**Background**

Toy shops want a push-together kit for a four-legged solar robot that walks. A child of eight or older builds it alone, plays with it in the sun, then takes it apart for other figures in the same series. The maker is a toy moulder that buys in its motors and solar panels. Standing steel in its moulds must be at least 1 mm thick. Factory labour covers only small pressing and soldering jobs.

**Goals**

- Walk at least 300 mm in a minute, in full sun, on a smooth level floor. The child can reverse it.
- Run on sunlight alone, from a 1.5 V, 0.3 W panel.
- Let the child change the panel's angle by at least 50°. It must stay where it is set.
- Let the panel-carrying head also fit the front or rear of the body, for other figures.

**Constraints**

- Volume: 200,000 kits a year.
- Factory cost: at most €5 a kit, for a shop price near €20.
- Size when built: within 180 mm long, 120 mm wide and 200 mm high, with the head in any position.
- Mass: at most 200 g.
- Building: by hand, without tools or glue. No joint may need more than 30 N to push home. Joints between building pieces must come apart again.
- Series fit: chassis pieces are 7 mm thick, with 4 mm holes spaced 22 mm along and 7 mm up.
- Use: dry, indoors or on a patio. No batteries.
- Safety: EN 71-1 for this age group.

## Design

**What 0.3 W has to do**

The panel gives 0.3 W / 1.5 V = 200 mA in full sun. With no battery, the motor must start on that current. The hardest duty is lifting the whole robot on its feet, so I size the drive for the full 200 g, or 1.96 N.

**Walking without falling over**

1. **All four feet push together, and the robot rolls while they return.** Four legs working in diagonal pairs would balance on a line between two feet. Six legs in two tripods would be stable, but a third axle at the same 44 mm spacing stretches the 141 mm chassis to 185 mm, over the limit. At 22 mm spacing the 26 mm crank discs collide. So all cranks run in phase, and smooth 15.2 mm radius flanges on the two axle gears carry the body in between.

2. **Each leg has one crank pin and one fixed guide pin.** A multi-bar linkage needs more links and pins per leg. Here the crank radius is 8 mm, the guide sits 21 mm above the axle, and the leg slides and swings 22° each way. The leg's slot lets the guide pin get 29.6 mm from the crank pin, and it needs 21 + 8 = 29 mm. The foot is 17.3 mm below the crank pin, so the body rises 8 + 17.3 − 15.2 = 10.1 mm.

3. **Stride.** The feet push about 29 mm. The flanges then roll for about 148° of the turn: 148/360 × 2π × 15.2 = 39 mm. That makes about 68 mm a turn.

**From motor to cranks**

4. **A low-current 300-size motor wired straight to the panel.** At 1.5 V it idles at 1,650 rpm, gives 0.27 mN m on 55 mA and stalls at 0.85 mN m on 130 mA. Stall stays below the panel's 200 mA. There is no circuit board, which serves the €5 aim. Swapping the two plugs reverses the walk.

5. **Five spur stages, 156:1.** The pairs are 10:32, 12:44 and 12:54 at module 0.5, then 13:27 and 19:27 at module 1. At about 90% a stage the train passes 60%.
   - Needed: the body rises at most 8.3 mm per radian of crank, so 1.96 N × 8.3 mm = 16.3 mN m before leg friction.
   - Available: 0.27 × 156 × 0.6 = 25 mN m rated, and 79 mN m at stall.
   - A worm drive at about 35% would give 15 mN m rated, less than the lift alone needs.

6. **One idler drives both axles.** They turn the same way and stay in phase without a second motor. Keyed joints set each crank disc at one angle to its gear. Arrows show the child how to mesh the axle gears and which disc hole takes the leg.

7. **Plastic axles, steel only where stiffness or wear needs it.** The moulded 4.5 mm hexagon sees 79 N mm / 17 mm³ = 4.6 MPa in torsion at stall. The 2.5 mm output hexagon is steel, about 90 times as stiff as ABS, because it spans 32 mm between its sleeves and carries fine teeth. The two fast gears turn on 2 mm steel pins.

8. **One jammed leg is the worst axle load.** It takes 79 / 8 = 9.9 N. The flats on the axle's tip stand square to the crank, so this force meets their full 3.8 mm depth: 98 N mm / 4.8 mm³ = 20 MPa in bending. The round 3.8 mm journal is worse off at the frame's outer face: 9.9 N × 13.9 mm / 5.4 mm³ = 25 MPa. Twist comes on top of both. ABS yields at about 40 MPa; the combined stress, with the notch where the flats begin and repeated jams, has still to be worked out.

**A body that holds gears and comes apart**

9. **Two side plates carry the shafts; a deck and two clear covers close the box above, in front and behind.** Splitting the box through the gear axes would leave half-bearings at the joint. Whole bores in the plates keep the centre distances. The covers' edge bars spring over barbs, so they are polycarbonate; the rest of the body is ABS.

10. **Fits a child can push.** Screws need tools, and plain press fits depend too much on moulding scatter. Pushed pieces have play and grip on small crush ribs, 0.15 mm oversize. Removable pins have split tips. Hooks are moulded through windows, without side cores.

11. **Width stack.** From the middle: half gearbox 26.5, frame 7, gap 0.5, disc 6, gap 0.4, leg 7 and pin head with play 5.3 mm. That is 52.7 mm a side.

**A head that follows the sun**

12. **Two friction pivots.** Bare plastic friction varies with the fit, and a ratchet gives steps. Each pivot has a 3 × 1.5 mm O-ring squeezed into 1.2 mm of radial room, or 20%. I estimate 25 mN m of hold, and 11 at the loosest sizes, against 6.5 from the head's weight. The neck's plug fits the deck and both covers.

**Making the kit**

- ABS body, chassis, legs, arches, axles and pins: injection moulded, one colour to a runner set. At this volume moulding is the cheap route. It asks for draft, 1.2 mm walls and cored backs.
- Gears: moulded acetal, which runs without grease. Gates sit in dimples clear of the thrust faces; the motor pinion's is on a free end face.
- Covers: moulded clear polycarbonate.
- Gear pins and brass contacts: headed wire. Output shaft: sawn steel hexagon.
- Stickers: die-cut PET.
- Bought: motor, 55 × 40 mm panel, O-rings and lead terminals.

**Leads**

Panel leads are soldered to two contacts at the rear of the head. The motor leads plug on there, loop to the deck and take one turn round a post, so that a tug misses the solder.

**Order of assembly**

1. The factory presses on the pinion, solders the leads and then presses in the contacts.
2. Put one output sleeve in the left plate, then the holder with its motor, the shaft, the gears with their pins and the second sleeve. Lead the wires through the deck, set it in, and close with the right plate and covers.
3. Build both axles, and pin the brackets to the lower frames. Lay the idler shaft with its transfer gear, the rear axle, the idler gear, the front axle and the lower rods in the right frame, in that order. Close with the left.
4. Lower the gearbox in and push the guide pins home.
5. Add arches, discs, legs and crank pins.
6. Build the head and neck, plug them in and connect the leads.

For service, the covers unclip and the split pins pull out.

**Check against the brief**

- 300 mm a minute: to be tested. At rated load the cranks turn at 7.2 rpm, which would give about 490 mm. On a floor that grips, I estimate a brief need of 28 mN m, above the 25 rated but well under stall.
- Sunlight only, 1.5 V and 0.3 W: met, as the motor draws at most 130 of the panel's 200 mA and there is no battery. Reversing: met, by swapping the plugs.
- Panel angle: met, 65° of head tilt with the neck raised 15° from its laid-back position. Holding: to be tested.
- Head at front or rear: met, with a port in each cover that catches the plug 5.4 mm deep, as the deck's does.
- Size: met. It is about 155 mm long and 105 mm wide as built. It stays under 175 mm long in any head position, and under 180 mm high with the head up and the feet lifting.
- Mass: estimated at 155 g, to be weighed.
- No tools or glue: met, apart from self-adhesive stickers and the panel's tape. Building alone at eight: to be tried with children. Push under 30 N: not yet shown, even at the middle sizes. A cover's four barbs at 7 N each take 28 N if they click together, too near the limit for an estimate. That push must be measured, and the cover's bars made thinner if it is over. Two ribbed pegs go home together at the motor holder, and where a frame or an arch closes on two rods. These pegs have two ribs each: 4 × 6.7 = 27 N a pair, with less grip. Three ribs each would take about 40 N, and four 53 N. Pressed one at a time, pegs with three or four ribs should take 20 to 27 N; to be tested. Missed at the tightest mouldings, 0.25 mm oversize. A pair could then take 27 × 0.25 / 0.15 = 45 N, so the instructions have the two ends pressed in turn, at half of that each; this is to be tried. Single pegs with three or four ribs could take 33 to 45 N. Their ribs must go lower, and how low they still grip has to be worked out.
- Coming apart: to be tested. Split tips should need 9 to 15 N; the square hooks of neck and arches need a fingernail.
- Series fit: thickness met, and holes met on the brackets. The guide pins' holes keep to the rows, 3 × 7 = 21 mm above the axles; at 20 mm, which would do for the legs, they would stand 1 mm off. Missed at the lower frames' pin holes, which are 4.7 mm so that a barb can pass. The pins must pass 4 mm frame holes with their prongs squeezed; their strength has to be worked out again.
- 200,000 a year: met by moulding. At a usual 30 s a shot, a mould that makes one kit's share runs 200,000 × 30 / 3,600 = 1,670 hours a year. €5: not costed; the plain motor circuit, shared runners and plastic axles serve it, but moulding, bought parts and factory work have to be added up before release.
- Standing steel of 1 mm: missed between the hooks. The blade between an ear's two hooks is 1 mm thick at the catch, but draft thins it to 0.84 mm at its tip. The gaps beside the hooks must widen, and their holes to match.
- Dry use: met indoors on smooth floors, without seals. Missed on a rough patio, for the clearance given below. The flanges and feet must grow, and the covers' notches with them, until the gear teeth clear a patio's joints; the robot will lean more. How far is to be tried there, also along the joints, as a 1.4 mm flange can drop into one.
- EN 71-1: to be tested. The axle gears are open underneath, with about 6 N at their teeth at stall. If the test shows that they can hurt a finger, a guard between the lower frames must keep fingers out of the meshes, at the cost of one more piece.

Weak spots still open: the two flanges run close to the centreline, so while rolling the robot leans on the left arch's tip. If the tip drags it off course in the walking test, the axles need smooth wheels further out, and the covers notches for them. The axle gear teeth pass only 0.7 mm over the floor, so it needs smooth ground until the flanges grow.

The model that follows doesn't yet have the changes still asked for above: lower ribs on the single pegs, wider gaps beside the hooks, 4 mm pin holes in the lower frames, and larger flanges and feet with their notches. These hold up its release, and so do the cost sum and the finger test of the gears, which may add the guard.

design.py (build123d, millimetres) builds the pieces and their assembly, and ends with product, the parts list, where each made piece names the folder of its shop programs. Its other words: bodies: what moves as one, the first standing still; joins: how the copies of a body hold; joints: a tree, each at 0 in the pose drawn; flexible: thin and springy; stops: copies that meet at the end of a range; loops: pins that close a linkage; couples: gears, screws, belts and cables; rolls: how it runs on the floor; cables: drawn only; order: each copy with the way it comes from, and how far; show: about six seconds of the product at work; along: threaded on before the wire is fixed; wobbles: wheels off centre; yearly: how many are made in a year; spec: the ratings, loads, sizes and flows of such a product; drives: what moves each axis; balances: it walks, flies, swims or balances. Part 1 of 2:

FILE: design.py
"""Solar construction robot, built as the four-legged beetle. The axles run along x, and it faces -y."""

import math
from collections import namedtuple

from build123d import *


# ---- The kit's standards. Pairs are (y, z), with z counted from the axles.
WALL = 1.2
DRAFT, SHALLOW_DRAFT = 0.6, 3  # the second on low walls
EDGE = 0.6  # radius of edges that are handled
LEAD = 0.3  # lead-in of pegs and bores
THICK = 7  # frames, brackets, arches and legs
LAP = THICK / 2
BORE = 4
SINK, SINK_H = 5.3, 1.2  # counterbore that takes a pin's barb
BOSS = BORE + 2 * WALL
PORT = 6.5  # takes the neck's plug
# A pushed fit has play, and grips on crush ribs alone. They stand CRUSH over size, 0.05 to 0.25 with both mouldings at their limits; three take about 20 N to push
CRUSH, RIB_L, RIB_RAMP, RIB_H, RIB_LAND = 0.15, 1.2, 0.6, 0.3, 0.15
# A hook is a springy arm that bends by 0.25; the steel under its barb leaves through a window at its root
HOOK_T, HOOK_W, HOOK_BARB, HOOK_TIP, HOOK_BACK, WINDOW = 1.1, 2.4, 0.3, 1, 0.2, 1.2
BLADE = 1  # narrowest slit that the mould's steel makes
PLUG, PLUG_T = PORT - 0.2, 2  # flat blade between the hooks of a plug
GATE_R, GATE_DIMPLE, GATE_NECK = 5.2, (2, 0.4), 0.7  # a gear's pin gate breaks off in a dimple of its web
GRIP = 3  # length of a seat that grips, which has no draft
SNUG = 0.1  # play of a snapped pin
PLAY = 0.2  # play of a running pin
BARB, BARB_L, BARB_W, SLIT = 4.6, 1.5, 1.8, 1.2  # a pin is as thick as its barb where it passes through another piece
SMALL_BORE, SMALL_BARB = 3.4, 3.95  # for a split tip that passes through a kit hole first
# Slits are long enough to keep every prong under 1.3% of strain; the short bracket pin's is wider, and runs into its head
PRONG_L, BRACKET_PRONG_L, BRACKET_SLIT, ARCH_PRONG_L = 10, 11.5, 1.6, 8.8
HEAD_D = 6
GRID, ROW = 22, 7  # hole grid of the lower frame
FILM = 0.1  # stickers
PIN_CHAMFER = 0.2  # of metal pins

# ---- Side plates, covers and deck
SIDE_X, SIDE_Y, SIDE_RIM = 26.5, 27.8, 4.4
SIDE_BOTTOM, SIDE_TOP = 12, 67.6
SIDE_CREST = [(6, 69.4), (-1, 69.4), (-9, 72.6), (-13.8, 72.6), (-15.8, SIDE_TOP)]
EAR_REST, EAR_REST_R = (-1, 75), 9
GUIDE_Z = 3 * ROW
MID_HOLE = (11, 39.3)
ARCH_HOLE = (20, 55.3)
TOP_HOLE = (16, 61.5)
SIDE_HOLES = [(GRID, GUIDE_Z), MID_HOLE, ARCH_HOLE, TOP_HOLE]
TAB_ROWS, TAB_W, TAB_T, TAB_L, TAB_GRIP = (20.3, 59), 5.2, 3.2, 3.5, 2.1
TAB_PLAY = (SNUG, 0.6)  # the lower windows place a cover, and the upper ones take up the error of pitch
# Each tab's barb clicks behind a bar of the cover's edge, which a slit sets free: 7 N and 1.4% of strain
CATCH_ROWS, CATCH_W, BAR_L, BAR_T = (21.7, 57.6), 2, 17.2, 1.15
BAR_NOTCH = 10
COVER_T, COVER_BOTTOM, COVER_BEVEL = 3.7, 11.5, 1
COLLAR_NOTCH = (14, 8.7, 53.7)  # half width at the top and at the bottom, height of the bottom
COLLAR_RIBS, COLLAR_RIB = 4, 1.8  # beads inside each flank of that notch
GEAR_NOTCH = (6.2, 3.8, 15.7)
PORT_Z, PORT_L = 37.7, 7
PORT_SINK = PORT + 1  # a cover's port ends in a cross as deep down as the deck's, and the plug's hooks spring out into this recess behind it
COVER_HOLE_X, COVER_HOLE_Z = 20.3, 35.3
DECK_Z, DECK_T, DECK_W, DECK_TONGUE, DECK_LIP, DECK_PORT_L = 53.9, 1.7, 43.6, 29, 4.9, 5.4
PORT_CATCH = COVER_T - DECK_PORT_L
DECK_PORT_BEVEL = 0.7  # keeps the port's boss clear of the second gear's teeth
RAIL_H = 2  # ribs that hold the deck
WIRE_HOLE, WIRE_HOLE_Y = (8, 3), 23

# ---- Motor with the catalogue's 300 can and a low-current winding, and its holder
MOTOR_D, MOTOR_L, MOTOR_CAP = 24.5, 12.5, 1.5
MOTOR_BOSS, MOTOR_BOSS_H, MOTOR_TAIL, MOTOR_TAIL_H = 6.45, 1, 6.1, 0.6
MOTOR_SHAFT, MOTOR_SHAFT_L = 2, 7
MOTOR_PCD, MOTOR_SCREW = 16.5, 1.7
MOTOR_KEY = 1.2  # two keys stand in its M1.7 holes
END_ROOM = 0.5  # behind the motor and the gear pins, for the scatter of their lengths
MOTOR_TAG, MOTOR_TAG_AT = (0.3, 1.5, 2.4), (1.95, 7.6)
MOTOR_AT = (12, 38.3)
MOTOR_X = SIDE_X - SIDE_RIM - MOTOR_TAIL_H - MOTOR_L
HOLDER_T, HOLDER_R, HOLDER_RING, HOLDER_ARM = 1.6, 13.8, 3, 7
HOLDER_X = MOTOR_X - HOLDER_T
HOLDER_POSTS = [(-19, MID_HOLE[1]), (13, 21.5)]
POST_D, POST_PEG = 5.2, 2.6

# ---- Gear train, 156 : 1
FINE, COARSE = 0.5, 1
SHIFT = 0.3  # pinions gain it, their wheels lose it
REACH = 0.15  # these wheels' teeth are so many modules longer, to stay in mesh with all play taken up
BACKLASH = 0.09  # in modules, off each tooth
Z_MOTOR, Z_FIRST, Z_PINION, Z_SECOND, Z_OUTPUT = 10, 32, 12, 44, 54
Z_DRIVE, Z_TRANSFER, Z_IDLER, Z_AXLE = 13, 27, 19, 27
RATIO = Z_FIRST / Z_MOTOR * Z_SECOND / Z_PINION * Z_OUTPUT / Z_PINION * Z_TRANSFER / Z_DRIVE * Z_AXLE / Z_IDLER
IDLER_AT = (0, ROW)  # in the frames' upper row, where its gears stay 7.8 clear of the floor
OUTPUT_AT = (0, ROW + COARSE * (Z_DRIVE + Z_TRANSFER) / 2)
SECOND_AT = (-MID_HOLE[0], MID_HOLE[1])
GEAR_PIN, GEAR_PIN_L, GEAR_PIN_SEAT, GEAR_BORE, GEAR_HUB = 2, 29.5, 4, 2.15, 4.2
GEAR_PIN_X = MOTOR_X - GEAR_PIN_L
GEAR_PIN_COLLAR, GEAR_PIN_COLLAR_T = 3.2, 0.8
PINION_BORE = 1.95
FINE_W, PINION_W, FIRST_PINION_W, SECOND_PINION_W = 2, 4, 3.6, 8.2
FIRST_X, SECOND_X, PINION_X = 5, 2.2, 2.9  # inner faces of the wheels
OUTPUT_X, OUTPUT_W, OUTPUT_FINE_W = -5.6, 6.4, 3
OUTPUT_HEX, OUTPUT_SHAFT_L, OUTPUT_TUBE = 2.5, 50, (6.2, 3.5)
TUBE_END = OUTPUT_X + OUTPUT_FINE_W + PLAY - HOLDER_X  # from the motor holder's face
SLEEVE_X, SLEEVE_END, SLEEVE_D, SLEEVE_HUB, SLEEVE_COLLAR, SLEEVE_COLLAR_T, SLEEVE_SOCKET = 16, 32.5, 6.5, 5.6, 7.6, 1.5, 6
COARSE_W, IDLER_W, COARSE_HUB = 5, 3.6, 7.6
FLANGE_R, FLANGE_T, FLANGE_RINGS = 15.2, 1.4, (7, 10.5)
IDLER_X, TRANSFER_X, IDLER_END = -IDLER_W / 2, -11.4, 32
AXLE_GEAR_X = COARSE_W / 2 + FLANGE_T  # both ends of its hub
AXLE_TIMING = 90 / Z_AXLE  # from the key to a tooth: with one gear turned over, the axles mesh in phase

# ---- Axles and cranks
# Every joint from an axle gear to its cranks fits one way only, and arrows on gear and disc point to the crank pin
HEX, HEX_KEY = 4.5, 0.5  # across flats, and what an axle's hexagon lacks of one corner
CRANK_FLATS, CRANK_SINK = (-1.5, 1.1), (4.4, 1.6)  # unequal flats on a solid tip drive the disc
ARROW, GEAR_ARROW_R, DISC_ARROW_R = 1.2, 8.4, 3.6
SHAFT_END, SHAFT_COLLAR, SHAFT_COLLAR_T = 13, 6.6, 1.2
END_X, END_FLANGE, END_NUT, END_NUT_L, END_NECK = 11, 9.8, 7.4, 8, 6
END_NOSE = 7  # the noses of two axle ends shut the gear in
DISC_X, DISC_R, DISC_T, DISC_GRIP = SIDE_X + THICK + 0.5, 13, 6, 4
CRANK_R = 8  # all four pins point forward

# ---- Lower frames, brackets and rods
FRAME_Y, FRAME_EAR_W, FRAME_EAR_TOP, FRAME_TOP = 26.5, 9, 25.5, 12
FRAME_WAIST, FRAME_TONGUE = 4, 8.3
FRAME_SEAT, FRAME_SEAT_H = 6.2, 1.5
FRAME_BEARINGS = [([(-GRID, 0), (GRID, 0)], LAP, 0.5), ([(0, 0), IDLER_AT], THICK, LEAD)]  # places, length and lead-in
BRACKET_H, BRACKET_TIP = 15, 4.5
BRACKET_POCKET, BRACKET_POCKET_X = 11, 10.1
ROD_D, ROD_PEG_L, ROD_PITCH, ROD_GROOVES, ROD_GROOVE = 5.8, 4.4, 9, 6, (1, 0.4)  # a groove's width and depth

# ---- Legs; lengths are counted from the crank pin
LEG_X = DISC_X + DISC_T + 0.4
LEG_W, LEG_FOOT, LEG_TOP, LEG_CORNER = 9.4, 17.3, 45.5, 1.2
LEG_HOLES = (-13, 0, 41)
LEG_SLOT = (5.8, 31.6)
LEG_SINKS = (1.8, 2.8)  # depth from the face and from the back
LEG_KEYHOLE = LEG_SLOT[0] + BORE / 2  # takes the guide pin's head, 5 below the end of its travel
LEG_POCKETS = [(-6.5, 5.2), (35.5, 3.2)]  # middle and length
BRANCH_L, BRANCH_W, BRANCH_SLOT, BRANCH_SLOT_W = 34.8, 8.6, (8, 32.4), 5.3
BRANCH_RELIEF = 2.4  # the rails beside its slot are so much thinner
PAD_L, PAD_W, PAD_Y, PAD_T = 12, 3.2, 37, 3
GUIDE_COLLAR, GUIDE_HEAD, HEAD_SLIT_L, CRANK_HEAD_L, BRACKET_HEAD_L = 5.8, 4.9, 2.5, 5.2, 6
CRANK_JOURNAL = LEG_X + THICK + SNUG - (DISC_X + DISC_T - EDGE)
LEAN = math.degrees(math.atan2(CRANK_R, GUIDE_Z))
AXLE_Z = (LEG_FOOT - LEG_CORNER) * math.cos(math.radians(LEAN)) + (LEG_W / 2 - LEG_CORNER) * math.sin(math.radians(LEAN)) + LEG_CORNER

# ---- Arches: quarter rings; angles are counted from a segment's middle
ARCH_X = SIDE_X + 0.2
ARCH_OUT, ARCH_PCR, ARCH_RIB, ARCH_IN = 68.5, 64.5, 60.5, 54.5
ARCH_MIDDLE = 124.3  # of the front segment, from +y
ARCH_HOLES = (-35.5, -15.5, 0, 15.5, 35.5)
ARCH_END, ARCH_END_IN, ARCH_SEAM = 48, 46.1, 0.05  # a lap, at the outer and the inner edge; it butts on its neighbour's step
ARCH_STEP, ARCH_STEP_IN = 90 - ARCH_END - ARCH_SEAM, 90 - ARCH_END_IN - ARCH_SEAM
ARCH_BOSS, ARCH_GROOVE, ARCH_STICKER = 3.2, 2, (-43, 40.3)
ARCH_TENON, ARCH_CATCH = (57.3, 60.3), 2.5  # in a lap a tenon and a hook, 6 apart, keep the angle
ARCH_TEETH, ARCH_TOOTH, ARCH_TOOTH_TIP = (-22, -12, -2, 8, 18), 2, 56
ARCH_AT = (-ARCH_HOLE[0] - ARCH_PCR * math.cos(math.radians(ARCH_MIDDLE)), ARCH_HOLE[1] - ARCH_PCR * math.sin(math.radians(ARCH_MIDDLE)))
ARCH_PIN_HEAD, ARCH_PIN_HEAD_L = 5, 7.3
ARCH_PIN_GRIP = ARCH_X + LAP - SIDE_X + SIDE_RIM
# A flat peg on a segment's back stands in the side plate's top hole, 37 from the pin, and keeps the arch's angle; one for each side
ARCH_PEG_R, ARCH_PEG_ANGLE, ARCH_PEG_T, ARCH_PEG_L = math.dist(ARCH_AT, TOP_HOLE), ARCH_MIDDLE - math.degrees(math.atan2(TOP_HOLE[1] - ARCH_AT[1], TOP_HOLE[0] - ARCH_AT[0])), 1.6, 3.5

# ---- Neck
BASE_R, BASE_T, BASE_PIVOT = 8.5, 1.6, 7
LUG_T, LUG_R, LUG_ROOT, PIVOT = 3.6, 4, 8.4, 3.1
RING, CORD, GLAND, GLAND_L = 3, 1.5, 5.5, 2.1  # an O-ring in each lug, squeezed 20% in a gland that it fills to 73%, holds the head by friction
GLAND_MOUTH = (6.3, 0.6)  # lead-in, wider than the ring on its pin
NECK_KNEE, NECK_END = (11, 5), (22, 6.5)  # from the lower pivot
NECK_W, NECK_GAP, NECK_T, NECK_CLEAR = 7, LUG_T / 2 + 0.1, 4.5, 6
NECK_WEB, NECK_BOSS, NECK_HOLE, NECK_BOSS_X = 1.6, 6, 3.5, (9, 6.5)
NECK_RANGE, TILT_RANGE = [-0.5, 77.5], [-49, 16]  # until the head meets an arch or the front cover

# ---- Head; pairs are (back, up) from the ears' axis
HEAD_TILT = 22
HEAD_PIVOT = (20.5, -8)
SHELL_X, SHELL_RIM, BARREL_R = 21, 11.7, 8
SHELL_FLOOR = [(6, -3.4), (19, -2.6), (31.3, 0.2)]
FACE_Y, FACE_X, FACE_BEVEL, CHIN, CHEEK_R, VISOR_Y = -22.8, 18, 4, -4.6, 7.8, -33.5
TAIL_Y, TAIL_R, TAIL_X, TAIL_IN = 36.2, 5.3, 24.4, 9
SPIGOT_R, SPIGOT_L = 3.8, 2.5  # in the rear caps
LID_X, LID_TOP, BROW_Y, FASCIA_Y, FASCIA_Z = 22.7, 14.6, -40.5, -38, 9.2
SKIRT_T, SKIRT_Z = 1.5, -2.7
SKIRT = [(BROW_Y, 13), (FASCIA_Y, FASCIA_Z), (-20, 7), (-18.3, SKIRT_Z), (5, SKIRT_Z), (15.5, 0.7), (23, 2.1), (30.4, SHELL_RIM)]
BROW_RIBS, BROW_SLITS, BROW_SLIT_PITCH = (-14.5, -4.3, 4.3, 14.5), 5, 9.4
HEAD_STICKER = [(-39, 13.4), (-37.2, 9.9), (-19.3, 7.6), (-17.6, -2.2), (4.8, -2.2), (15.3, 1.2), (22.7, 2.6), (29.8, 11.6), (29.8, 13.4)]
EYE_X, EYE_Z = 10.1, 0.5
EYE_RINGS = [(15.6, 2.2), (14.8, 2.6), (14, 2.4)]  # diameter and length, from the face out
EYE_RIBS, LENS_D, LENS_DEPTH = 36, 11.2, 1.4
LENS_Z = sum(length for _, length in EYE_RINGS) - LENS_DEPTH
EAR_D, EAR_T, EAR_X, EAR_RECESS, EAR_RECESS_H, EAR_PAD = 17.6, 4.3, 22.8, 12.4, 0.5, (2, 7)
EAR_WEB, EAR_HOOK_T = EAR_T - EAR_RECESS_H - WALL, 1.5
EAR_HOLE = (2 * EAR_HOOK_T + BLADE + SNUG, HOOK_W + SNUG)
SKIRT_HOLE = (EAR_HOLE[0] + 2 * HOOK_BARB, EAR_HOLE[1])
CAP_D, CAP_L, CAP_CROSS = 11.8, 4.2, (8, 1.5, 0.7)
PANEL_W, PANEL_L, PANEL_T, PANEL_Y, PANEL_LEDGE, PANEL_CELLS = 40, 55, 2.2, -4, 2, 3  # a stock 55 x 40 panel
PANEL_Z = SHELL_RIM + WALL
PANEL_PADS = [(-12, 16), (12, 16)]
CONTACT_X, CONTACT_D, CONTACT_L, CONTACT_HEAD, CONTACT_HEAD_T = 21.4, 1.5, 5.4, 2.8, 0.6  # under the terminals
CONTACT_ROOM = (5.2, 3.4)  # hollow under each knuckle
CONTACT_Z, CONTACT_SEAT, CONTACT_TIGHT, CONTACT_WELL = SHELL_RIM + WALL, 2.1, 0.02, 2.8
CONTACT_RIB = 1.6  # the head lies between the knuckle, which takes the pull of unplugging, and a rib of the shell, which takes the push
TERMINAL_D, TERMINAL_L, TERMINAL_CRIMP, TERMINAL_CRIMP_L = 2, 5.5, 1.2, 1.6
TERMINAL_BITE, TERMINAL_SLIT = 0.08, 5  # its jaws touch the pin only at their mouth, and spring open by so much: 4 N each, 0.26% of strain
WIRE = 0.6

UP = (Align.CENTER, Align.CENTER, Align.MIN)
DOWN = (Align.CENTER, Align.CENTER, Align.MAX)
CUT = Mode.SUBTRACT
X, Y, Z = Vector(1, 0, 0), Vector(0, 1, 0), Vector(0, 0, 1)
SLOPE = math.tan(math.radians(DRAFT))


def polar(radius, angle, at=(0, 0)):
    return at[0] + radius * math.cos(math.radians(angle)), at[1] + radius * math.sin(math.radians(angle))


def bearing(a, b):
    return math.degrees(math.atan2(b[1] - a[1], b[0] - a[0]))


def crossing(a, to_a, b, to_b):
    """The point at these distances from a and b that lies left of the way from a to b."""
    span = math.dist(a, b)
    return polar(to_a, bearing(a, b) + math.degrees(math.acos((to_a**2 + span**2 - to_b**2) / (2 * to_a * span))), a)


FIRST_AT = crossing(SECOND_AT, FINE * (Z_SECOND + Z_PINION) / 2, MOTOR_AT, FINE * (Z_FIRST + Z_MOTOR) / 2)

# Hooks stand along z on a base, with their barbs toward x. The grip runs from the base to the far face of the mate.
# With a sloping back a firm pull frees them; those with a square one are in reach of a fingernail.
Hooks = namedtuple("Hooks", "places grip base thick back", defaults=(HOOK_T, HOOK_BACK))


def hanging(at, z, reach, turn=0):
    """Places of two hooks that hang back to back from the height z, with their outer faces at reach."""
    return [Pos(*at, z) * Rot(0, 0, turn + more) * Rot(180, 0, 0) * Pos(reach, 0, 0) for more in (0, 180)]


PLUG_REACH = PLUG_T / 2 + BLADE + HOOK_T
BASE_HOOKS = Hooks(hanging((0, 0), 0, PLUG_REACH), DECK_PORT_L, BASE_T)
EYE_HOOKS = Hooks(hanging((0, 0), LENS_Z - WALL, PLUG_REACH), LENS_Z, WALL)
EAR_HOOKS = Hooks(hanging((0, 0), EAR_WEB, BLADE / 2 + EAR_HOOK_T, 90), EAR_WEB + EAR_X - SHELL_X + WALL + EAR_PAD[0], WALL, EAR_HOOK_T)
NECK_CHORD = bearing((0, 0), NECK_END)
NECK_HOOKS = Hooks(hanging(NECK_KNEE, NECK_GAP, BLADE / 2 + HOOK_T, NECK_CHORD), 2 * NECK_GAP + NECK_WEB, NECK_WEB, back=0)
ARCH_HOOKS = Hooks([Rot(0, 0, 45) * Pos(ARCH_PCR, 0, -ARCH_CATCH)], 2 * ARCH_CATCH, LAP - ARCH_CATCH, back=0)


# ---- Features that many pieces share
def drafted(sketch, start, end, mode=Mode.ADD, angle=DRAFT):
    """Extrudes a sketch from the height start to the height end, narrowing by the draft."""
    way = math.copysign(1, end - start)
    for face in sketch.faces():
        prism = Solid.extrude(face.moved(Pos(0, 0, start)), (0, 0, end - start))
        walls = [wall for wall in prism.faces() if abs(wall.normal_at().Z) < 0.5]
        add(prism.draft(walls, Plane((0, 0, start), z_dir=(0, 0, way)), angle), mode=mode)


def post(places, d, start, end, mode=Mode.ADD, angle=DRAFT):
    """Round bosses, or pockets, with draft."""
    with Locations(*[Pos(x, y, start) * Rot(0 if end > start else 180, 0, 0) for x, y in places]):
        Cone(d / 2, d / 2 - abs(end - start) * math.tan(math.radians(angle)), abs(end - start), align=UP, mode=mode)


def bore(places, d, start, end, mode=CUT):
    with Locations(*[(x, y, min(start, end)) for x, y in places]):
        Cylinder(d / 2, abs(end - start), align=UP, mode=mode)


def cored(places, d, mouth, end):
    """Holes that measure d at the height end and widen by the draft toward their mouth."""
    post(places, d + 2 * abs(end - mouth) * SLOPE, mouth, end, CUT)


def peg(places, d, start, end):
    """Plain pegs with a lead-in at the tip."""
    tip = end - math.copysign(LEAD, end - start)
    bore(places, d, start, tip, Mode.ADD)
    with Locations(*[Pos(x, y, tip) * Rot(0 if end > start else 180, 0, 0) for x, y in places]):
        Cone(d / 2, d / 2 - LEAD, LEAD, align=UP)


def ribs(size, start, end, count=3, inward=False, place=Location()):
    """Crush ribs that grip a mate of that size, on a peg or inward in a socket. They stand from the height start to end, and run out in a ramp."""
    out = -1 if inward else 1
    crest, tail = (size + out * CRUSH) / 2, end + math.copysign(RIB_RAMP, end - start)
    root, half = crest - out * RIB_H, RIB_H + RIB_LAND / 2
    with BuildPart(mode=Mode.PRIVATE) as ribbed:
        with BuildSketch() as section:
            with PolarLocations(0, count, 90):
                add(outline([(root, -half), (crest + out * RIB_LAND / 2, 0), (root, half)][::out]))
        straight(section.sketch, start, tail)
        turned([(root, start), (crest, start), (crest, end), (root, tail)], mode=Mode.INTERSECT)
    add(ribbed.part.moved(place))


def barb(grip, back, tip):
    """The outline (out, along) of a barb that catches a mate's face at grip: its back, its crest and its lead-in."""
    start = grip + SNUG / 2
    return [(0, start), (HOOK_BARB, start + back), (HOOK_BARB, start + back + SNUG), (-SNUG, grip + tip)]


def hook_window(kind, end):
    """The room of the steel under a hook's barb, from the far side of its base to the height end."""
    half = HOOK_W / 2 + kind.base * SLOPE
    with BuildPart(mode=Mode.PRIVATE) as room:
        drafted(panel(-(kind.base + kind.grip + SNUG / 2) * SLOPE, WINDOW, -half, half), -kind.base, end)
    return room.part


def hooks(kind):
    """Springy arms with their windows; they lean outward by the draft."""
    tip, lean = HOOK_TIP + kind.back, (kind.grip + SNUG / 2) * SLOPE
    top = kind.grip + tip
    side = outline([(-lean - kind.thick, 0), (-lean, 0), *barb(kind.grip, kind.back, tip), (top * SLOPE - lean - kind.thick, top)])
    with BuildPart(mode=Mode.PRIVATE) as hook:
        extrude(side.moved(Plane.XZ.location), HOOK_W, both=True)
        drafted(panel(-HOOK_W, HOOK_W, -HOOK_W / 2, HOOK_W / 2), 0, top, Mode.INTERSECT)
    for place in kind.places:
        add(hook.part.moved(place))
        add(hook_window(kind, 0).moved(place), mode=CUT)


def blade(section, start, end):
    """A flat peg or tenon with a lead-in at its tip."""
    with BuildPart(mode=Mode.PRIVATE) as flat:
        drafted(section, start, end)
        chamfer(rim_at(flat, end), LEAD)
    add(flat.part)


def plug(kind, z):
    """A stiff blade that hangs from the height z and places the piece, between two hooks that keep it home."""
    reach = (PLUG - PLUG_T) / 2
    blade(slot((0, -reach), (0, reach), PLUG_T), z, z - kind.grip - HOOK_TIP - kind.back)
    hooks(kind)


def plug_hole(play=SNUG):
    """The cross that takes a plug and keeps it from turning."""
    with BuildSketch(mode=Mode.PRIVATE) as cross:
        Rectangle(PLUG_T + play, PLUG + play)
        Rectangle(2 * PLUG_REACH + play, HOOK_W + SNUG + play)
    return cross.sketch


def funnel(places, d, z, way, lead=LEAD):
    """Lead-in at the mouth of a bore that runs from z up (way 1) or down (-1)."""
    with Locations(*[Pos(x, y, z) * Rot(0 if way > 0 else 180, 0, 0) for x, y in places]):
        Cone(d / 2 + lead, d / 2 - LEAD, lead + LEAD, align=UP, mode=CUT)


def socket(flats, mouth, end, key=0, spare=0):
    """A hexagon socket: draft from its mouth, then a plain seat with crush ribs. The shaft stops so much short of its end."""
    way = math.copysign(1, end - mouth)
    seat = end - way * GRIP
    drafted(hexagon(flats + SNUG + 2 * abs(seat - mouth) * SLOPE, key), mouth, seat, CUT)
    straight(hexagon(flats + SNUG, key), seat, end, CUT)
    ribs(flats, end, end - way * (RIB_L + spare), inward=True)
    funnel([(0, 0)], flats + 2 * LEAD, mouth, way)


def gate_dimple(z):
    """In a gear's face at the height z, clear of its thrust ring; the gate's stub stays below the face."""
    (d, depth), at = GATE_DIMPLE, [(0, GATE_R)]
    bore(at, d, z, z - depth)
    bore(at, GATE_NECK, z - depth, z - SNUG, Mode.ADD)


def arrow(radius):
    """A timing mark that points to the crank pin."""
    return outline([polar(ARROW, angle, (-radius, 0)) for angle in (60, 180, 300)])


def rim_at(builder, z):
    """The outer edges of the flat faces at the height z."""
    return [e for f in builder.faces().filter_by(Plane.XY) if abs(f.center().Z - z) < 1e-4 for e in f.outer_wire().edges()]


def outline(points, corner=0):
    with BuildSketch(mode=Mode.PRIVATE) as shape:
        Polygon(*points, align=None)
        if corner:
            fillet(shape.vertices(), corner)
    return shape.sketch


def panel(x0, x1, y0, y1, corner=0):
    return outline([(x0, y0), (x1, y0), (x1, y1), (x0, y1)], corner)


def slot(a, b, width):
    """A slot between the centres a and b."""
    with BuildSketch(mode=Mode.PRIVATE) as shape:
        with Locations(((a[0] + b[0]) / 2, (a[1] + b[1]) / 2)):
            SlotCenterToCenter(math.dist(a, b), width, rotation=bearing(a, b))
    return shape.sketch


def hexagon(flats, key=0):
    """Its corner on -x is cut back by key."""
    corners = [polar(flats / math.sqrt(3), 60 * k) for k in range(6)]
    if key:
        corners[3:4] = [(corners[3][0] + key, side * key * math.sqrt(3)) for side in (1, -1)]
    return outline(corners)


def sector(inner, outer, start, end, inner_start=None, inner_end=None):
    """A piece of a ring; its inner edge may have other angles than its outer one."""
    first, last = inner_start or start, inner_end or end
    with BuildSketch(mode=Mode.PRIVATE) as shape:
        with BuildLine():
            ThreePointArc(polar(outer, start), polar(outer, (start + end) / 2), polar(outer, end))
            Line(polar(outer, end), polar(inner, last))
            ThreePointArc(polar(inner, last), polar(inner, (first + last) / 2), polar(inner, first))
            Line(polar(inner, first), polar(outer, start))
        make_face()
    return shape.sketch


def straight(sketch, start, end, mode=Mode.ADD):
    extrude(sketch.moved(Pos(0, 0, start)), abs(end - start), dir=(0, 0, math.copysign(1, end - start)), mode=mode)


def across(sketch, start, end, mode=Mode.ADD):
    """Extrudes a side view along x."""
    extrude(sketch.moved(Plane.YZ.offset(min(start, end)).location), abs(end - start), dir=(1, 0, 0), mode=mode)


def turned(profile, axis=Axis.Z, mode=Mode.ADD):
    """Revolves (along, radius) points about x, or (radius, height) points about z."""
    section = outline(profile)
    revolve((section if axis == Axis.X else section.moved(Plane.XZ.location)).faces(), axis, mode=mode)


def teeth(module, count, shift=0):
    """Involute spur teeth of 20 degrees, one of them on +x."""
    pressure = math.radians(20)
    pitch = module * count / 2
    addendum, dedendum = (0.9, 1.25 + REACH) if shift > 0 else (1 + REACH * (shift < 0), 1.25)
    base, root, tip = pitch * math.cos(pressure), pitch + module * (shift - dedendum), pitch + module * (shift + addendum)
    half = module * (math.pi / 2 + 2 * shift * math.tan(pressure) - BACKLASH) / (2 * pitch) + math.tan(pressure) - pressure
    foot = max(base, root)

    def flank(radius, middle, side):
        roll = math.acos(min(base / radius, 1))
        return polar(radius, middle + side * math.degrees(half - math.tan(roll) + roll))

    with BuildSketch(mode=Mode.PRIVATE) as shape:
        with BuildLine(mode=Mode.PRIVATE) as tooth:
            for side in (-1, 1):
                ThreePointArc(flank(foot, 0, side), flank((foot + tip) / 2, 0, side), flank(tip, 0, side))
                if foot > root:
                    Line(flank(root, 0, side), flank(foot, 0, side))
            Line(flank(tip, 0, -1), flank(tip, 0, 1))
            Line(flank(root, 0, 1), flank(root, 360 / count, -1))
        make_face([edge.rotate(Axis.Z, 360 * k / count) for k in range(count) for edge in tooth.edges()])
    return shape.sketch


def core_out(outer, inner, start, end):
    """The ring-shaped hollow between a wheel's hub and its rim."""
    lean = abs(end - start) * SLOPE
    turned([(inner, start), (outer, start), (outer - lean, end), (inner + lean, end)], mode=CUT)


# ---- Gearbox
def side_plate(hand):
    """What both side plates share. The outer face lies on z = 0; hand is 1 on the left and -1 on the right."""
    edge = [(-SIDE_Y, SIDE_BOTTOM), (SIDE_Y, SIDE_BOTTOM), (SIDE_Y, SIDE_TOP), *SIDE_CREST, (-SIDE_Y, SIDE_TOP)]
    holes = [(side * y, z) for y, z in SIDE_HOLES for side in (-1, 1)]
    with BuildPart(mode=Mode.PRIVATE) as plate:
        with BuildSketch() as face:
            add(outline([(hand * y, z) for y, z in edge][::hand]))
            with Locations((hand * EAR_REST[0], EAR_REST[1])):
                Circle(EAR_REST_R, mode=CUT)
        drafted(face.sketch, -SIDE_RIM, 0)
        chamfer(rim_at(plate, 0), LEAD)
        with BuildSketch() as room:
            add(face.sketch)
            offset(amount=-WALL, kind=Kind.INTERSECTION)
        drafted(room.sketch, -SIDE_RIM, -WALL, CUT)
        for y, z in holes:
            post([(y, z)], SINK + 2 * WALL - 0.7, -WALL, -SIDE_RIM)
        post([OUTPUT_AT], SLEEVE_D + PLAY + 2 * WALL, -WALL, -SIDE_RIM)
        for side in (-1, 1):
            # a web runs the two top bosses together
            drafted(slot(*[(side * y, z) for y, z in (ARCH_HOLE, TOP_HOLE)], BORE + WALL), -WALL, -SIDE_RIM)
            for z, catch in zip(TAB_ROWS, CATCH_ROWS):
                half = [(-WALL / 2, TAB_W / 2), (TAB_L - EDGE, TAB_W / 2), (TAB_L, TAB_W / 2 - LEAD)]
                straight(outline([(side * (SIDE_Y + y), z + way * w) for way in (1, -1) for y, w in half[::way]]), -SIDE_RIM, TAB_T - SIDE_RIM)
                nose = [(side * (SIDE_Y + y), TAB_T - SIDE_RIM + x) for x, y in [(-SNUG, TAB_GRIP), *barb(TAB_GRIP, HOOK_BACK, TAB_L - TAB_GRIP)]]
                extrude(outline(nose).moved(Plane.XZ.offset(-catch).location), CATCH_W / 2, both=True)
        for z in (DECK_Z + PLAY / 2, DECK_Z - DECK_T - WALL - PLAY / 2):
            straight(panel(-DECK_TONGUE / 2, DECK_TONGUE / 2, z, z + WALL), -WALL, -WALL - RAIL_H)
        post(holes, SINK, 0, -SINK_H + LEAD, CUT, SHALLOW_DRAFT)
        for hole in holes:
            d = SMALL_BORE if hole == (-hand * ARCH_HOLE[0], ARCH_HOLE[1]) else BORE  # the arch pin's is the smaller one
            bore([hole], d, 0, -SIDE_RIM)
            funnel([hole], d, -SINK_H + LEAD, -1)
        post([OUTPUT_AT], SLEEVE_D + PLAY, -SIDE_RIM, 0, CUT)
    return plate.part


def make_left_side_plate():
    with BuildPart() as plate:
        add(side_plate(1))
        bore([MID_HOLE], SINK + 2 * WALL, -SIDE_RIM, END_ROOM - SIDE_RIM)  # the boss behind the motor is shorter
        # posts for the motor holder
        post(HOLDER_POSTS, POST_D, -WALL, MOTOR_X - SIDE_X)
        bore(HOLDER_POSTS, POST_PEG, MOTOR_X - SIDE_X, MOTOR_X - SIDE_X + GRIP + PLAY)
        post(HOLDER_POSTS, POST_PEG - PLAY, MOTOR_X - SIDE_X, MOTOR_X - SIDE_X + 3 * POST_PEG, CUT, SHALLOW_DRAFT)
        funnel(HOLDER_POSTS, POST_PEG, MOTOR_X - SIDE_X, 1)
    return plate.part


def make_right_side_plate():
    first, second = [(-y, z) for y, z in (FIRST_AT, SECOND_AT)]
    seat = -SIDE_X - GEAR_PIN_X
    with BuildPart() as plate:
        add(side_plate(-1))
        # posts for the gear pins
        post([first], POST_D, -WALL, seat - GEAR_PIN_SEAT)
        post([second], POST_D + 0.6, -SIDE_RIM, seat - GEAR_PIN_SEAT)
        bore([first, second], GEAR_PIN + SNUG, seat + END_ROOM, seat - GEAR_PIN_SEAT)
        funnel([first, second], GEAR_PIN + SNUG, seat - GEAR_PIN_SEAT, 1, EDGE)
    return plate.part


def make_cover():
    top, low = COLLAR_NOTCH, GEAR_NOTCH
    half = [(low[1], low[2]), (low[0], COVER_BOTTOM), (SIDE_X, COVER_BOTTOM), (SIDE_X, SIDE_TOP), (top[0], SIDE_TOP), (top[1], top[2])]
    holes = [(side * COVER_HOLE_X, COVER_HOLE_Z + row * ROW / 2) for side in (-1, 1) for row in (-1, 1)]
    window, bar = SIDE_X - SIDE_RIM, SIDE_X - BAR_T
    rim = WALL + LEAD
    with BuildPart() as cover:
        face = outline(half + [(-x, z) for x, z in half[::-1]])
        drafted(face, 0, COVER_T)
        chamfer(rim_at(cover, COVER_T), COVER_BEVEL)
        with BuildSketch() as room:
            add(face)
            offset(amount=-rim, kind=Kind.INTERSECTION)
            for side in (-1, 1):
                add(panel(side * (COVER_HOLE_X - BOSS / 2), side * SIDE_X, COVER_HOLE_Z - (ROW + BOSS) / 2, COVER_HOLE_Z + (ROW + BOSS) / 2, 2), mode=CUT)
                for z, catch in zip(TAB_ROWS, CATCH_ROWS):
                    add(panel(side * (window - WALL), side * SIDE_X, z - TAB_W / 2 - rim, z + TAB_W / 2 + rim), mode=CUT)
                    add(panel(side * (bar - BLADE - WALL), side * SIDE_X, catch - BAR_L / 2 - WALL, catch + BAR_L / 2 + WALL), mode=CUT)
                shares = [(k + 1) / (COLLAR_RIBS + 1) for k in range(COLLAR_RIBS)]
                with Locations(*[(side * (top[1] + share * (top[0] - top[1]) + rim), top[2] + share * (SIDE_TOP - top[2])) for share in shares]):
                    Circle(COLLAR_RIB / 2, mode=CUT)
        straight(room.sketch, 0, COVER_T - WALL, CUT)
        for side in (-1, 1):
            for z, catch, play in zip(TAB_ROWS, CATCH_ROWS, TAB_PLAY):
                reach = (TAB_W + play) / 2
                straight(panel(side * window, side * bar, z - reach, z + reach), 0, COVER_T, CUT)
                drafted(panel(side * (window - LEAD), side * (bar + LEAD), z - reach - LEAD, z + reach + LEAD), 0, LEAD, CUT, 45)
                straight(panel(side * (bar - BLADE), side * bar, catch - BAR_L / 2, catch + BAR_L / 2), 0, COVER_T, CUT)
                straight(panel(side * bar, side * SIDE_X, catch - BAR_L / 2, catch + BAR_L / 2), COVER_T - COVER_BEVEL, COVER_T, CUT)
                straight(panel(side * bar, side * SIDE_X, z - BAR_NOTCH / 2, z + BAR_NOTCH / 2), TAB_GRIP, COVER_T, CUT)
        post([(0, PORT_Z)], PORT_SINK + 2 * WALL, COVER_T - WALL, COVER_T - PORT_L)
        bore([(0, PORT_Z)], PORT, COVER_T, PORT_CATCH + WALL)
        drafted(plug_hole(SNUG + 2 * DECK_PORT_L * SLOPE).moved(Pos(0, PORT_Z)), COVER_T, PORT_CATCH, CUT)
        post([(0, PORT_Z)], PORT_SINK, COVER_T - PORT_L, PORT_CATCH, CUT)
        funnel([(0, PORT_Z)], PORT, COVER_T, -1)
        bore(holes, BORE, 0, COVER_T)
        post(holes, SINK, COVER_T, COVER_T - SINK_H, CUT)
    return cover.part


def make_deck():
    length = SIDE_Y - SNUG
    with BuildPart() as deck:
        with BuildSketch() as floor:
            Rectangle(DECK_W, 2 * length)
            Rectangle(2 * (SIDE_X - WALL - SNUG), DECK_TONGUE)
            with Locations(*[(side * DECK_W / 2, -ARCH_HOLE[0]) for side in (-1, 1)]):
                Rectangle(2 * BARB_L + SNUG, BORE + 1, mode=CUT)  # room for the arch pins' tips
        straight(floor.sketch, 0, -DECK_T)
        for side in (-1, 1):
            drafted(panel(-DECK_W / 2, DECK_W / 2, side * length, side * (length - WALL)), -DECK_T, -DECK_LIP)
        post([(0, 0)], PORT + 2 * WALL, -DECK_T, -DECK_PORT_L)
        chamfer(rim_at(deck, -DECK_PORT_L), DECK_PORT_BEVEL)
        # a cross-shaped port keeps the head straight
        drafted(plug_hole(SNUG + 2 * DECK_PORT_L * SLOPE), 0, -DECK_PORT_L, CUT)
        drafted(plug_hole(PLAY + 2 * LEAD), 0, -LEAD - SNUG, CUT, 45)
        reach = (WIRE_HOLE[0] - WIRE_HOLE[1]) / 2
        straight(slot((-reach, WIRE_HOLE_Y), (reach, WIRE_HOLE_Y), WIRE_HOLE[1]), 0, -DECK_T, CUT)
    return deck.part


def make_motor_holder():
    seat, top = MOTOR_D + PLAY, HOLDER_T + HOLDER_RING
    with BuildPart() as holder:
        with BuildSketch() as plate:
            with Locations(MOTOR_AT):
                Circle(HOLDER_R)
            for place in [*HOLDER_POSTS, OUTPUT_AT]:
                add(slot(MOTOR_AT, place, HOLDER_ARM))
        drafted(plate.sketch, 0, HOLDER_T, angle=SHALLOW_DRAFT)
        post([MOTOR_AT], 2 * HOLDER_R - LEAD, HOLDER_T, top)
        bore([MOTOR_AT], seat, HOLDER_T, top)
        ribs(MOTOR_D, HOLDER_T, top - 2 * RIB_RAMP, inward=True, place=Pos(*MOTOR_AT))
        funnel([MOTOR_AT], seat, top, -1)
        bore([MOTOR_AT], MOTOR_BOSS + SNUG, 0, HOLDER_T)
        post([polar(MOTOR_PCD / 2, angle, MOTOR_AT) for angle in (0, 180)], MOTOR_KEY, HOLDER_T, HOLDER_T + MOTOR_KEY, angle=SHALLOW_DRAFT)
        # thrust bosses keep the three gears in their tracks; two of them grip the pins on ribs, which give way at 5 MPa of hoop stress
        post([OUTPUT_AT], OUTPUT_TUBE[0], 0, TUBE_END)
        cored([OUTPUT_AT], OUTPUT_TUBE[1], HOLDER_T, TUBE_END)
        for at, face in ((FIRST_AT, FIRST_X), (SECOND_AT, SECOND_X)):
            end = face + FINE_W + PLAY - HOLDER_X
            post([at], GEAR_HUB, 0, end)
            bore([at], GEAR_PIN + SNUG, end, HOLDER_T)
            ribs(GEAR_PIN, HOLDER_T, HOLDER_T - RIB_L, inward=True, place=Pos(*at))
            funnel([at], GEAR_PIN + SNUG, end, 1)
        post([SECOND_AT], POST_D, HOLDER_T, HOLDER_T + WALL, angle=SHALLOW_DRAFT)  # stops the second pin, as the motor stops the first
        peg(HOLDER_POSTS, POST_PEG - SNUG, HOLDER_T, HOLDER_T + GRIP)
        for at in HOLDER_POSTS:
            ribs(POST_PEG, HOLDER_T, HOLDER_T + LEAD + RIB_L, 2, place=Pos(*at))  # only two, as both pegs go home together
    return holder.part


def make_motor():
    """Its face lies on z = 0 and the shaft points up."""
    with BuildPart() as motor:
        Cylinder(MOTOR_D / 2, MOTOR_L, align=DOWN)
        fillet(rim_at(motor, 0), 0.8)
        Cylinder(MOTOR_BOSS / 2, MOTOR_BOSS_H, align=UP)
        bore([(0, 0)], MOTOR_TAIL, -MOTOR_L, -MOTOR_L - MOTOR_TAIL_H, Mode.ADD)
        bore([(0, 0)], MOTOR_SHAFT + 0.04, MOTOR_BOSS_H, MOTOR_CAP - MOTOR_L)
        bore([polar(MOTOR_PCD / 2, 60 * k) for k in range(6)], MOTOR_SCREW, 0, -1.5)
        with Locations(*[(side * MOTOR_TAG_AT[0], side * MOTOR_TAG_AT[1], -MOTOR_L) for side in (-1, 1)]):
            Box(*MOTOR_TAG, align=DOWN)
    return motor.part


def make_motor_shaft():
    with BuildPart() as shaft:
        peg([(0, 0)], MOTOR_SHAFT, MOTOR_CAP - MOTOR_L + SNUG, MOTOR_SHAFT_L)
    return shaft.part


def make_motor_pinion():
    with BuildPart() as pinion:
        straight(teeth(FINE, Z_MOTOR, SHIFT), 0, PINION_W)
        bore([(0, 0)], PINION_BORE, 0, PINION_W)
    return pinion.part


def compound_gear(count, pinion_width):
    """A wheel over its pinion; its face bears on a boss of the motor holder."""
    with BuildPart(mode=Mode.PRIVATE) as gear:
        straight(teeth(FINE, count, -SHIFT), 0, FINE_W)
        straight(teeth(FINE, Z_PINION, SHIFT), 0, -pinion_width)
        bore([(0, 0)], GEAR_BORE, FINE_W, -pinion_width)
        gate_dimple(FINE_W)
    return gear.part


def make_first_gear():
    return compound_gear(Z_FIRST, FIRST_PINION_W)


def make_second_gear():
    return compound_gear(Z_SECOND, SECOND_PINION_W)


def make_output_gear():
    web = OUTPUT_FINE_W - WALL
    with BuildPart() as gear:
        straight(teeth(FINE, Z_OUTPUT, -SHIFT), 0, OUTPUT_FINE_W)
        straight(teeth(COARSE, Z_DRIVE, SHIFT), 0, -OUTPUT_W)
        core_out(FINE * (Z_OUTPUT / 2 - 1.25 - SHIFT) - WALL, COARSE * (Z_DRIVE / 2 + 1 + SHIFT), 0, web)
        core_out(COARSE * (Z_DRIVE / 2 - 1.25) - BLADE, SLEEVE_HUB / 2, -OUTPUT_W, 0)
        # the hub reaches the right sleeve, which keeps the gear in its track
        hub = PLAY - SLEEVE_X - OUTPUT_X
        post([(0, 0)], SLEEVE_HUB, -OUTPUT_W, hub)
        post([(0, 0)], SLEEVE_HUB - 2 * WALL, hub, -OUTPUT_W, CUT)
        socket(OUTPUT_HEX, OUTPUT_FINE_W, -OUTPUT_W)
        gate_dimple(OUTPUT_FINE_W)
    return gear.part


def gear_pin_profile(gear_end):
    """A pin whose collar keeps a gear, which ends at x = gear_end, in its track."""
    shank, collar, top = GEAR_PIN / 2, GEAR_PIN_COLLAR / 2, gear_end - PLAY - GEAR_PIN_X
    under = top - GEAR_PIN_COLLAR_T
    return [(0, 0), (shank - PIN_CHAMFER, 0), (shank, PIN_CHAMFER), (shank, under), (collar, under), (collar, top), (shank, top),
            (shank, GEAR_PIN_L - PIN_CHAMFER), (shank - PIN_CHAMFER, GEAR_PIN_L), (0, GEAR_PIN_L)]


def make_first_gear_pin():
    with BuildPart() as pin:
        turned(gear_pin_profile(FIRST_X - FIRST_PINION_W))
    return pin.part


def make_second_gear_pin():
    with BuildPart() as pin:
        turned(gear_pin_profile(SECOND_X - SECOND_PINION_W))
    return pin.part


def make_output_shaft():
    with BuildPart() as shaft:
        straight(hexagon(OUTPUT_HEX), -OUTPUT_SHAFT_L / 2, OUTPUT_SHAFT_L / 2)
    return shaft.part


def make_output_sleeve():
    """Its collar's thrust face lies on z = 0."""
    thrust = SIDE_X - SIDE_RIM - PLAY
    end, inner = SLEEVE_END - thrust, SLEEVE_X - thrust
    with BuildPart() as sleeve:
        Cylinder(SLEEVE_COLLAR / 2, SLEEVE_COLLAR_T, align=DOWN)
        post([(0, 0)], SLEEVE_D, 0, end)
        chamfer(rim_at(sleeve, end), LEAD)
        post([(0, 0)], SLEEVE_HUB, -SLEEVE_COLLAR_T, inner)
        post([(0, 0)], BORE, end, end - SLEEVE_SOCKET, CUT)
        socket(OUTPUT_HEX, inner, OUTPUT_SHAFT_L / 2 + PLAY - thrust, spare=PLAY)
    return sleeve.part


# ---- Axles
def coarse_gear(count, width, hub=0, shift=0):
    """Teeth from z = 0 up, cored from below, where the hub stands out."""
    with BuildPart(mode=Mode.PRIVATE) as gear:
        straight(teeth(COARSE, count, shift), 0, width)
        core_out(COARSE * (count / 2 - 1.25 + shift) - WALL, COARSE_HUB / 2, 0, width - WALL)
        if hub:
            post([(0, 0)], COARSE_HUB, 0, -hub)
        socket(HEX, -hub, width)
        gate_dimple(width)
    return gear.part


def make_idler_gear():
    """The axle gears' flanges shut it in, and its hub keeps the transfer gear against the shaft's collar."""
    return coarse_gear(Z_IDLER, IDLER_W, hub=IDLER_X - TRANSFER_X - COARSE_W)


def make_transfer_gear():
    return coarse_gear(Z_TRANSFER, COARSE_W, shift=-SHIFT)


def make_axle_gear():
    """The smooth flange is the wheel that the robot rolls on while its feet are up."""
    top = COARSE_W + FLANGE_T
    with BuildPart() as gear:
        straight(teeth(COARSE, Z_AXLE).rotate(Axis.Z, AXLE_TIMING), 0, COARSE_W)
        core_out(COARSE * (Z_AXLE / 2 - 1.25) - WALL, COARSE_HUB / 2, 0, COARSE_W)
        post([(0, 0)], COARSE_HUB, 0, -FLANGE_T)
        bore([(0, 0)], 2 * FLANGE_R, COARSE_W, top, Mode.ADD)
        fillet(rim_at(gear, top), EDGE)
        for radius in FLANGE_RINGS:
            core_out(radius + 0.5, radius - 0.5, top, top - 0.4)
        straight(arrow(GEAR_ARROW_R), COARSE_W, top, CUT)
        socket(HEX, -FLANGE_T, top, HEX_KEY)
        gate_dimple(top)
    return gear.part


def hexagon_bar(half, key=0):
    """A hexagon along x with lead-ins; two of its corners lie on the parting."""
    corner = HEX / math.sqrt(3)
    across(hexagon(HEX, key), -half, half)
    turned([(-half, 0), (-half, HEX / 2 - LEAD), (1.5 - half, corner + 0.5), (half - 1.5, corner + 0.5), (half, HEX / 2 - LEAD), (half, 0)], Axis.X, Mode.INTERSECT)


def make_hexagon_shaft():
    with BuildPart() as shaft:
        hexagon_bar(SHAFT_END, HEX_KEY)
    return shaft.part


def make_idler_shaft():
    journal, end, stop = (BORE - PLAY) / 2, IDLER_END, TRANSFER_X - SHAFT_COLLAR_T
    with BuildPart() as shaft:
        hexagon_bar(SIDE_X)  # its lead-ins bear in those of the frames
        turned([(-end, 0), (-end, journal - EDGE), (WALL - end, journal), (end - WALL, journal), (end, journal - EDGE), (end, 0)], Axis.X)
        turned([(stop, 0), (stop, SHAFT_COLLAR / 2), (TRANSFER_X, SHAFT_COLLAR / 2), (TRANSFER_X, 0)], Axis.X)
    return shaft.part


def split_tip(body, grip, slit, hole=BORE, crest=BARB, play=SNUG, width=SLIT):
    """A pin along x: the profile body, a shank up to grip, and a barb on two springy prongs. The barb's back slopes at 45 degrees, so that a firm pull frees it."""
    tip, shank = grip + BARB_L, (hole - play) / 2
    start, radius = body[-1]
    peak = grip + SNUG + crest / 2 - shank
    turned([*body, (start + radius - shank, shank), (grip + SNUG, shank), (peak, crest / 2), (peak + SNUG, crest / 2), (tip, hole / 2 - LEAD), (tip, 0)], Axis.X)
    straight(slot((tip - slit + width / 2, 0), (tip + width, 0), width), -HEAD_D, HEAD_D, CUT)
    # flats let the closed barb through the hole
    for way in (-1, 1):
        straight(panel(grip, tip, -crest, crest), way * BARB_W / 2, way * crest, CUT)


def crank_tip(gap=0):
    """The section of an axle end's tip, or of its seat with that gap all round."""
    with BuildSketch(mode=Mode.PRIVATE) as section:
        Circle((BORE - PLAY) / 2 + gap)
        add(panel(CRANK_FLATS[0] - gap, CRANK_FLATS[1] + gap, -BORE, BORE), mode=Mode.INTERSECT)
    return section.sketch


def make_axle_end():
    """It lies along x from its nose. The disc stops where the flats end; they stand square to the crank, so that the leg's force meets the tip's full depth."""
    flange, shoulder, seat, tip = (x - AXLE_GEAR_X for x in (END_X, SIDE_X - PLAY, DISC_X, DISC_X + DISC_T - SNUG))
    floor = SHAFT_END + PLAY - AXLE_GEAR_X
    with BuildPart() as end:
        with BuildPart(mode=Mode.PRIVATE) as hub:
            straight(hexagon(END_NOSE), 0, flange)
            bore([(0, 0)], END_FLANGE, flange, flange + WALL, Mode.ADD)
            straight(hexagon(END_NUT), flange + WALL, flange + END_NUT_L)
            bore([(0, 0)], END_NECK, flange + END_NUT_L, shoulder, Mode.ADD)
            post([(0, 0)], END_NECK - 2 * WALL, floor, shoulder - 2, CUT)  # cored
            socket(HEX, 0, floor, HEX_KEY, PLAY)
            bore([(0, 0)], BORE - PLAY, shoulder, seat, Mode.ADD)
            straight(crank_tip(), seat, tip - EDGE)
            drafted(crank_tip(), tip - EDGE, tip, angle=45)
        add(hub.part.moved(Plane.YZ.location))
    return end.part


def make_crank_disc():
    holes = [polar(CRANK_R, 90 * k) for k in range(4)]
    floor = DISC_T - CRANK_SINK[1]
    with BuildPart() as disc:
        post([(0, 0)], 2 * DISC_R, 0, DISC_T)
        fillet(rim_at(disc, DISC_T), EDGE)
        core_out(DISC_R - WALL, BOSS / 2, 0, DISC_T - WALL)
        for k in range(4):
            with BuildSketch() as boss:
                add(slot(polar(CRANK_R, 90 * k), polar(DISC_R, 90 * k), BOSS))
                Circle(DISC_R - WALL / 2, mode=Mode.INTERSECT)
            straight(boss.sketch, DISC_T - WALL, DISC_T - DISC_GRIP)
        cored(holes, BORE, DISC_T, DISC_T - DISC_GRIP)
        cored(holes, BARB + SNUG, DISC_T, DISC_T - EDGE)
        funnel(holes, BARB + SNUG, DISC_T, -1)
        # seat of the axle end, with a crush rib on the wider flat and one on each round side
        straight(crank_tip(SNUG / 2), 0, DISC_T, CUT)
        drafted(crank_tip(SNUG / 2 + LEAD), 0, LEAD, CUT, 45)
        for size, count in ((2 * CRANK_FLATS[1], 1), (BORE - PLAY, 3)):
            ribs(size, floor, floor - RIB_L, count, inward=True, place=Rot(0, 0, -90))
        cored([(0, 0)], CRANK_SINK[0], DISC_T, floor)
        straight(arrow(DISC_ARROW_R), DISC_T, DISC_T - LEAD, CUT)
    return disc.part

# ---- Lower frame, legs and arches
def make_lower_frame():
    bottom, top = (ROW - BRACKET_H) / 2, (ROW + BRACKET_H) / 2
    ear, block, step = FRAME_Y - FRAME_EAR_W, GRID - BRACKET_TIP - SNUG, LAP * SLOPE + 0.05
    guides = [(side * GRID, GUIDE_Z) for side in (-1, 1)]
    laps = [(side * GRID, ROW) for side in (-1, 1)]

    def both(half, corner):
        return outline(half + [(-y, z) for y, z in half[::-1]], corner)

    def tee(inset):
        return [(FRAME_TONGUE - inset, bottom + inset), (FRAME_TONGUE - inset, FRAME_WAIST + inset), (block - inset, FRAME_WAIST + inset)]

    def ears(inset):
        return [(FRAME_Y - inset, FRAME_EAR_TOP - inset), (ear + inset, FRAME_EAR_TOP - inset), (ear + inset, FRAME_TOP - inset)]

    with BuildPart() as frame:
        drafted(both([(FRAME_Y, bottom), *ears(0)], 1), 0, LAP)
        # the face stands back where the brackets lap over it
        drafted(both([*tee(step), (block - step, top + SNUG), (FRAME_Y - step, top + SNUG), *ears(step)], 1), LAP, THICK)
        chamfer(rim_at(frame, THICK), LEAD)
        for y, z in guides:
            drafted(slot((y, z), (y, z + ROW), FRAME_SEAT), THICK, THICK - FRAME_SEAT_H, CUT)
        # hollow at the back
        rim = WALL + SNUG
        drafted(both([*tee(rim), (block - rim, FRAME_TOP - rim)], EDGE), 0, THICK - WALL, CUT)
        drafted(panel(-BOSS / 2, BOSS / 2, bottom + WALL / 2, FRAME_TOP - WALL / 2), THICK - WALL, 0)
        for side in (-1, 1):
            drafted(panel(side * (FRAME_TONGUE + SNUG), side * block, bottom + WALL, FRAME_WAIST, EDGE), 0, LAP - WALL, CUT)
            drafted(panel(side * (ear + rim), side * (FRAME_Y - rim), top + rim, GUIDE_Z - BOSS / 2 - 1, EDGE), 0, THICK - WALL, CUT)
        for bearings, depth, lead in FRAME_BEARINGS:
            cored(bearings, BORE, 0, depth)
            funnel(bearings, BORE, 0, 1, lead)
        cored(guides, BARB + SNUG, THICK, 0)
        cored(laps, BARB + SNUG, LAP, 0)
        funnel(guides, BARB + SNUG, THICK - FRAME_SEAT_H, -1)
    return frame.part


def make_bracket():
    """Its middle is the origin; each tip laps over the next piece with half the thickness."""
    tip, step, edge = GRID + BRACKET_TIP, GRID - BRACKET_TIP, BRACKET_H / 2
    cell = (BRACKET_H - 4 * WALL) / 3
    with BuildPart() as bracket:
        for way in (-1, 1):
            drafted(panel(way * tip, -way * (step - SNUG), -edge, edge, 1), 0, way * LAP)
            fillet(rim_at(bracket, way * LAP), EDGE)
        for way in (-1, 1):
            middle = -way * BRACKET_POCKET_X
            for row in (-1, 0, 1):
                z = row * (cell + WALL)
                drafted(panel(middle - BRACKET_POCKET / 2, middle + BRACKET_POCKET / 2, z - cell / 2, z + cell / 2), way * LAP, way * (WALL - LAP), CUT)
            sunk = [(y, row * ROW / 2) for y in (0, way * GRID) for row in (-1, 1)]
            post(sunk, SINK, way * LAP, way * (LAP - SINK_H), CUT)
            bore(sunk, BORE, -LAP, LAP)
    return bracket.part


def make_cross_rod():
    width, depth = ROD_GROOVE
    radius, tip = ROD_D / 2, (BORE - PLAY) / 2
    half = []
    for k in range(ROD_GROOVES // 2):
        x = (k + 0.5) * ROD_PITCH
        half += [(x - width / 2 - 0.1, radius), (x - width / 2, radius - depth), (x + width / 2, radius - depth), (x + width / 2 + 0.1, radius)]
    end = SIDE_X + ROD_PEG_L
    half += [(SIDE_X - LEAD, radius), (SIDE_X, radius - LEAD), (SIDE_X, tip), (end - LEAD, tip), (end, tip - LEAD), (end, 0)]
    with BuildPart() as rod:
        turned([(-x, r) for x, r in half[::-1]] + half, Axis.X)
        for side in (-1, 1):
            ribs(BORE, SIDE_X + LAP - RIB_RAMP - RIB_L, SIDE_X + LAP - RIB_RAMP, 2, place=Rot(0, 90 * side, 0))  # only two, as two rods go home together
    return rod.part


def round_head(d, length):
    return [(-length, 0), (-length, d / 2 - LEAD), (LEAD - length, d / 2), (0, d / 2)]


def journal(d, length):
    """From under a pin's head to the step down to its shank."""
    return [(0, d / 2), (length - EDGE, d / 2)]


def head_slit(end):
    with Locations((end, 0, 0)):
        Box(2 * HEAD_SLIT_L, SLIT, 2 * HEAD_D, mode=CUT)


def make_crank_pin():
    with BuildPart() as pin:
        split_tip([*round_head(HEAD_D, CRANK_HEAD_L), *journal(BARB, CRANK_JOURNAL + PLAY)], CRANK_JOURNAL - EDGE + DISC_GRIP, PRONG_L)
    return pin.part


def make_bracket_pin():
    with BuildPart() as pin:
        split_tip([*round_head(HEAD_D, BRACKET_HEAD_L), *journal(BARB, LAP + PLAY)], THICK - SINK_H, BRACKET_PRONG_L, width=BRACKET_SLIT)
    return pin.part


def make_guide_pin():
    """The leg slides between its collar and its head, and so stays upright."""
    seat = SIDE_X + THICK - FRAME_SEAT_H
    collar, end, runs = seat - LEG_X + PLAY, seat - LEG_X - THICK, (BORE - PLAY) / 2
    under = end + LEG_SINKS[0] - PLAY
    head = [(under + x, r) for x, r in round_head(GUIDE_HEAD, under - end)] + [(under, runs), (collar, runs), (collar, GUIDE_COLLAR / 2), (0, GUIDE_COLLAR / 2)]
    with BuildPart() as pin:
        split_tip([*head, *journal(BARB, seat - SIDE_X + PLAY)], seat - SIDE_X + SIDE_RIM, PRONG_L)
        head_slit(end)
    return pin.part


def make_arch_pin():
    with BuildPart() as pin:
        body = [*round_head(ARCH_PIN_HEAD, ARCH_PIN_HEAD_L), *journal(SMALL_BARB, LAP + SINK_H)]
        split_tip(body, ARCH_PIN_GRIP, ARCH_PRONG_L, SMALL_BORE, SMALL_BARB, SNUG / 2, BLADE)
        head_slit(-ARCH_PIN_HEAD_L)
    return pin.part


def branch_relief():
    return panel(BRANCH_SLOT[0] + BRANCH_SLOT_W / 2 - 1, BRANCH_SLOT[1] - BRANCH_SLOT_W / 2 - 1, -BRANCH_W, BRANCH_W)
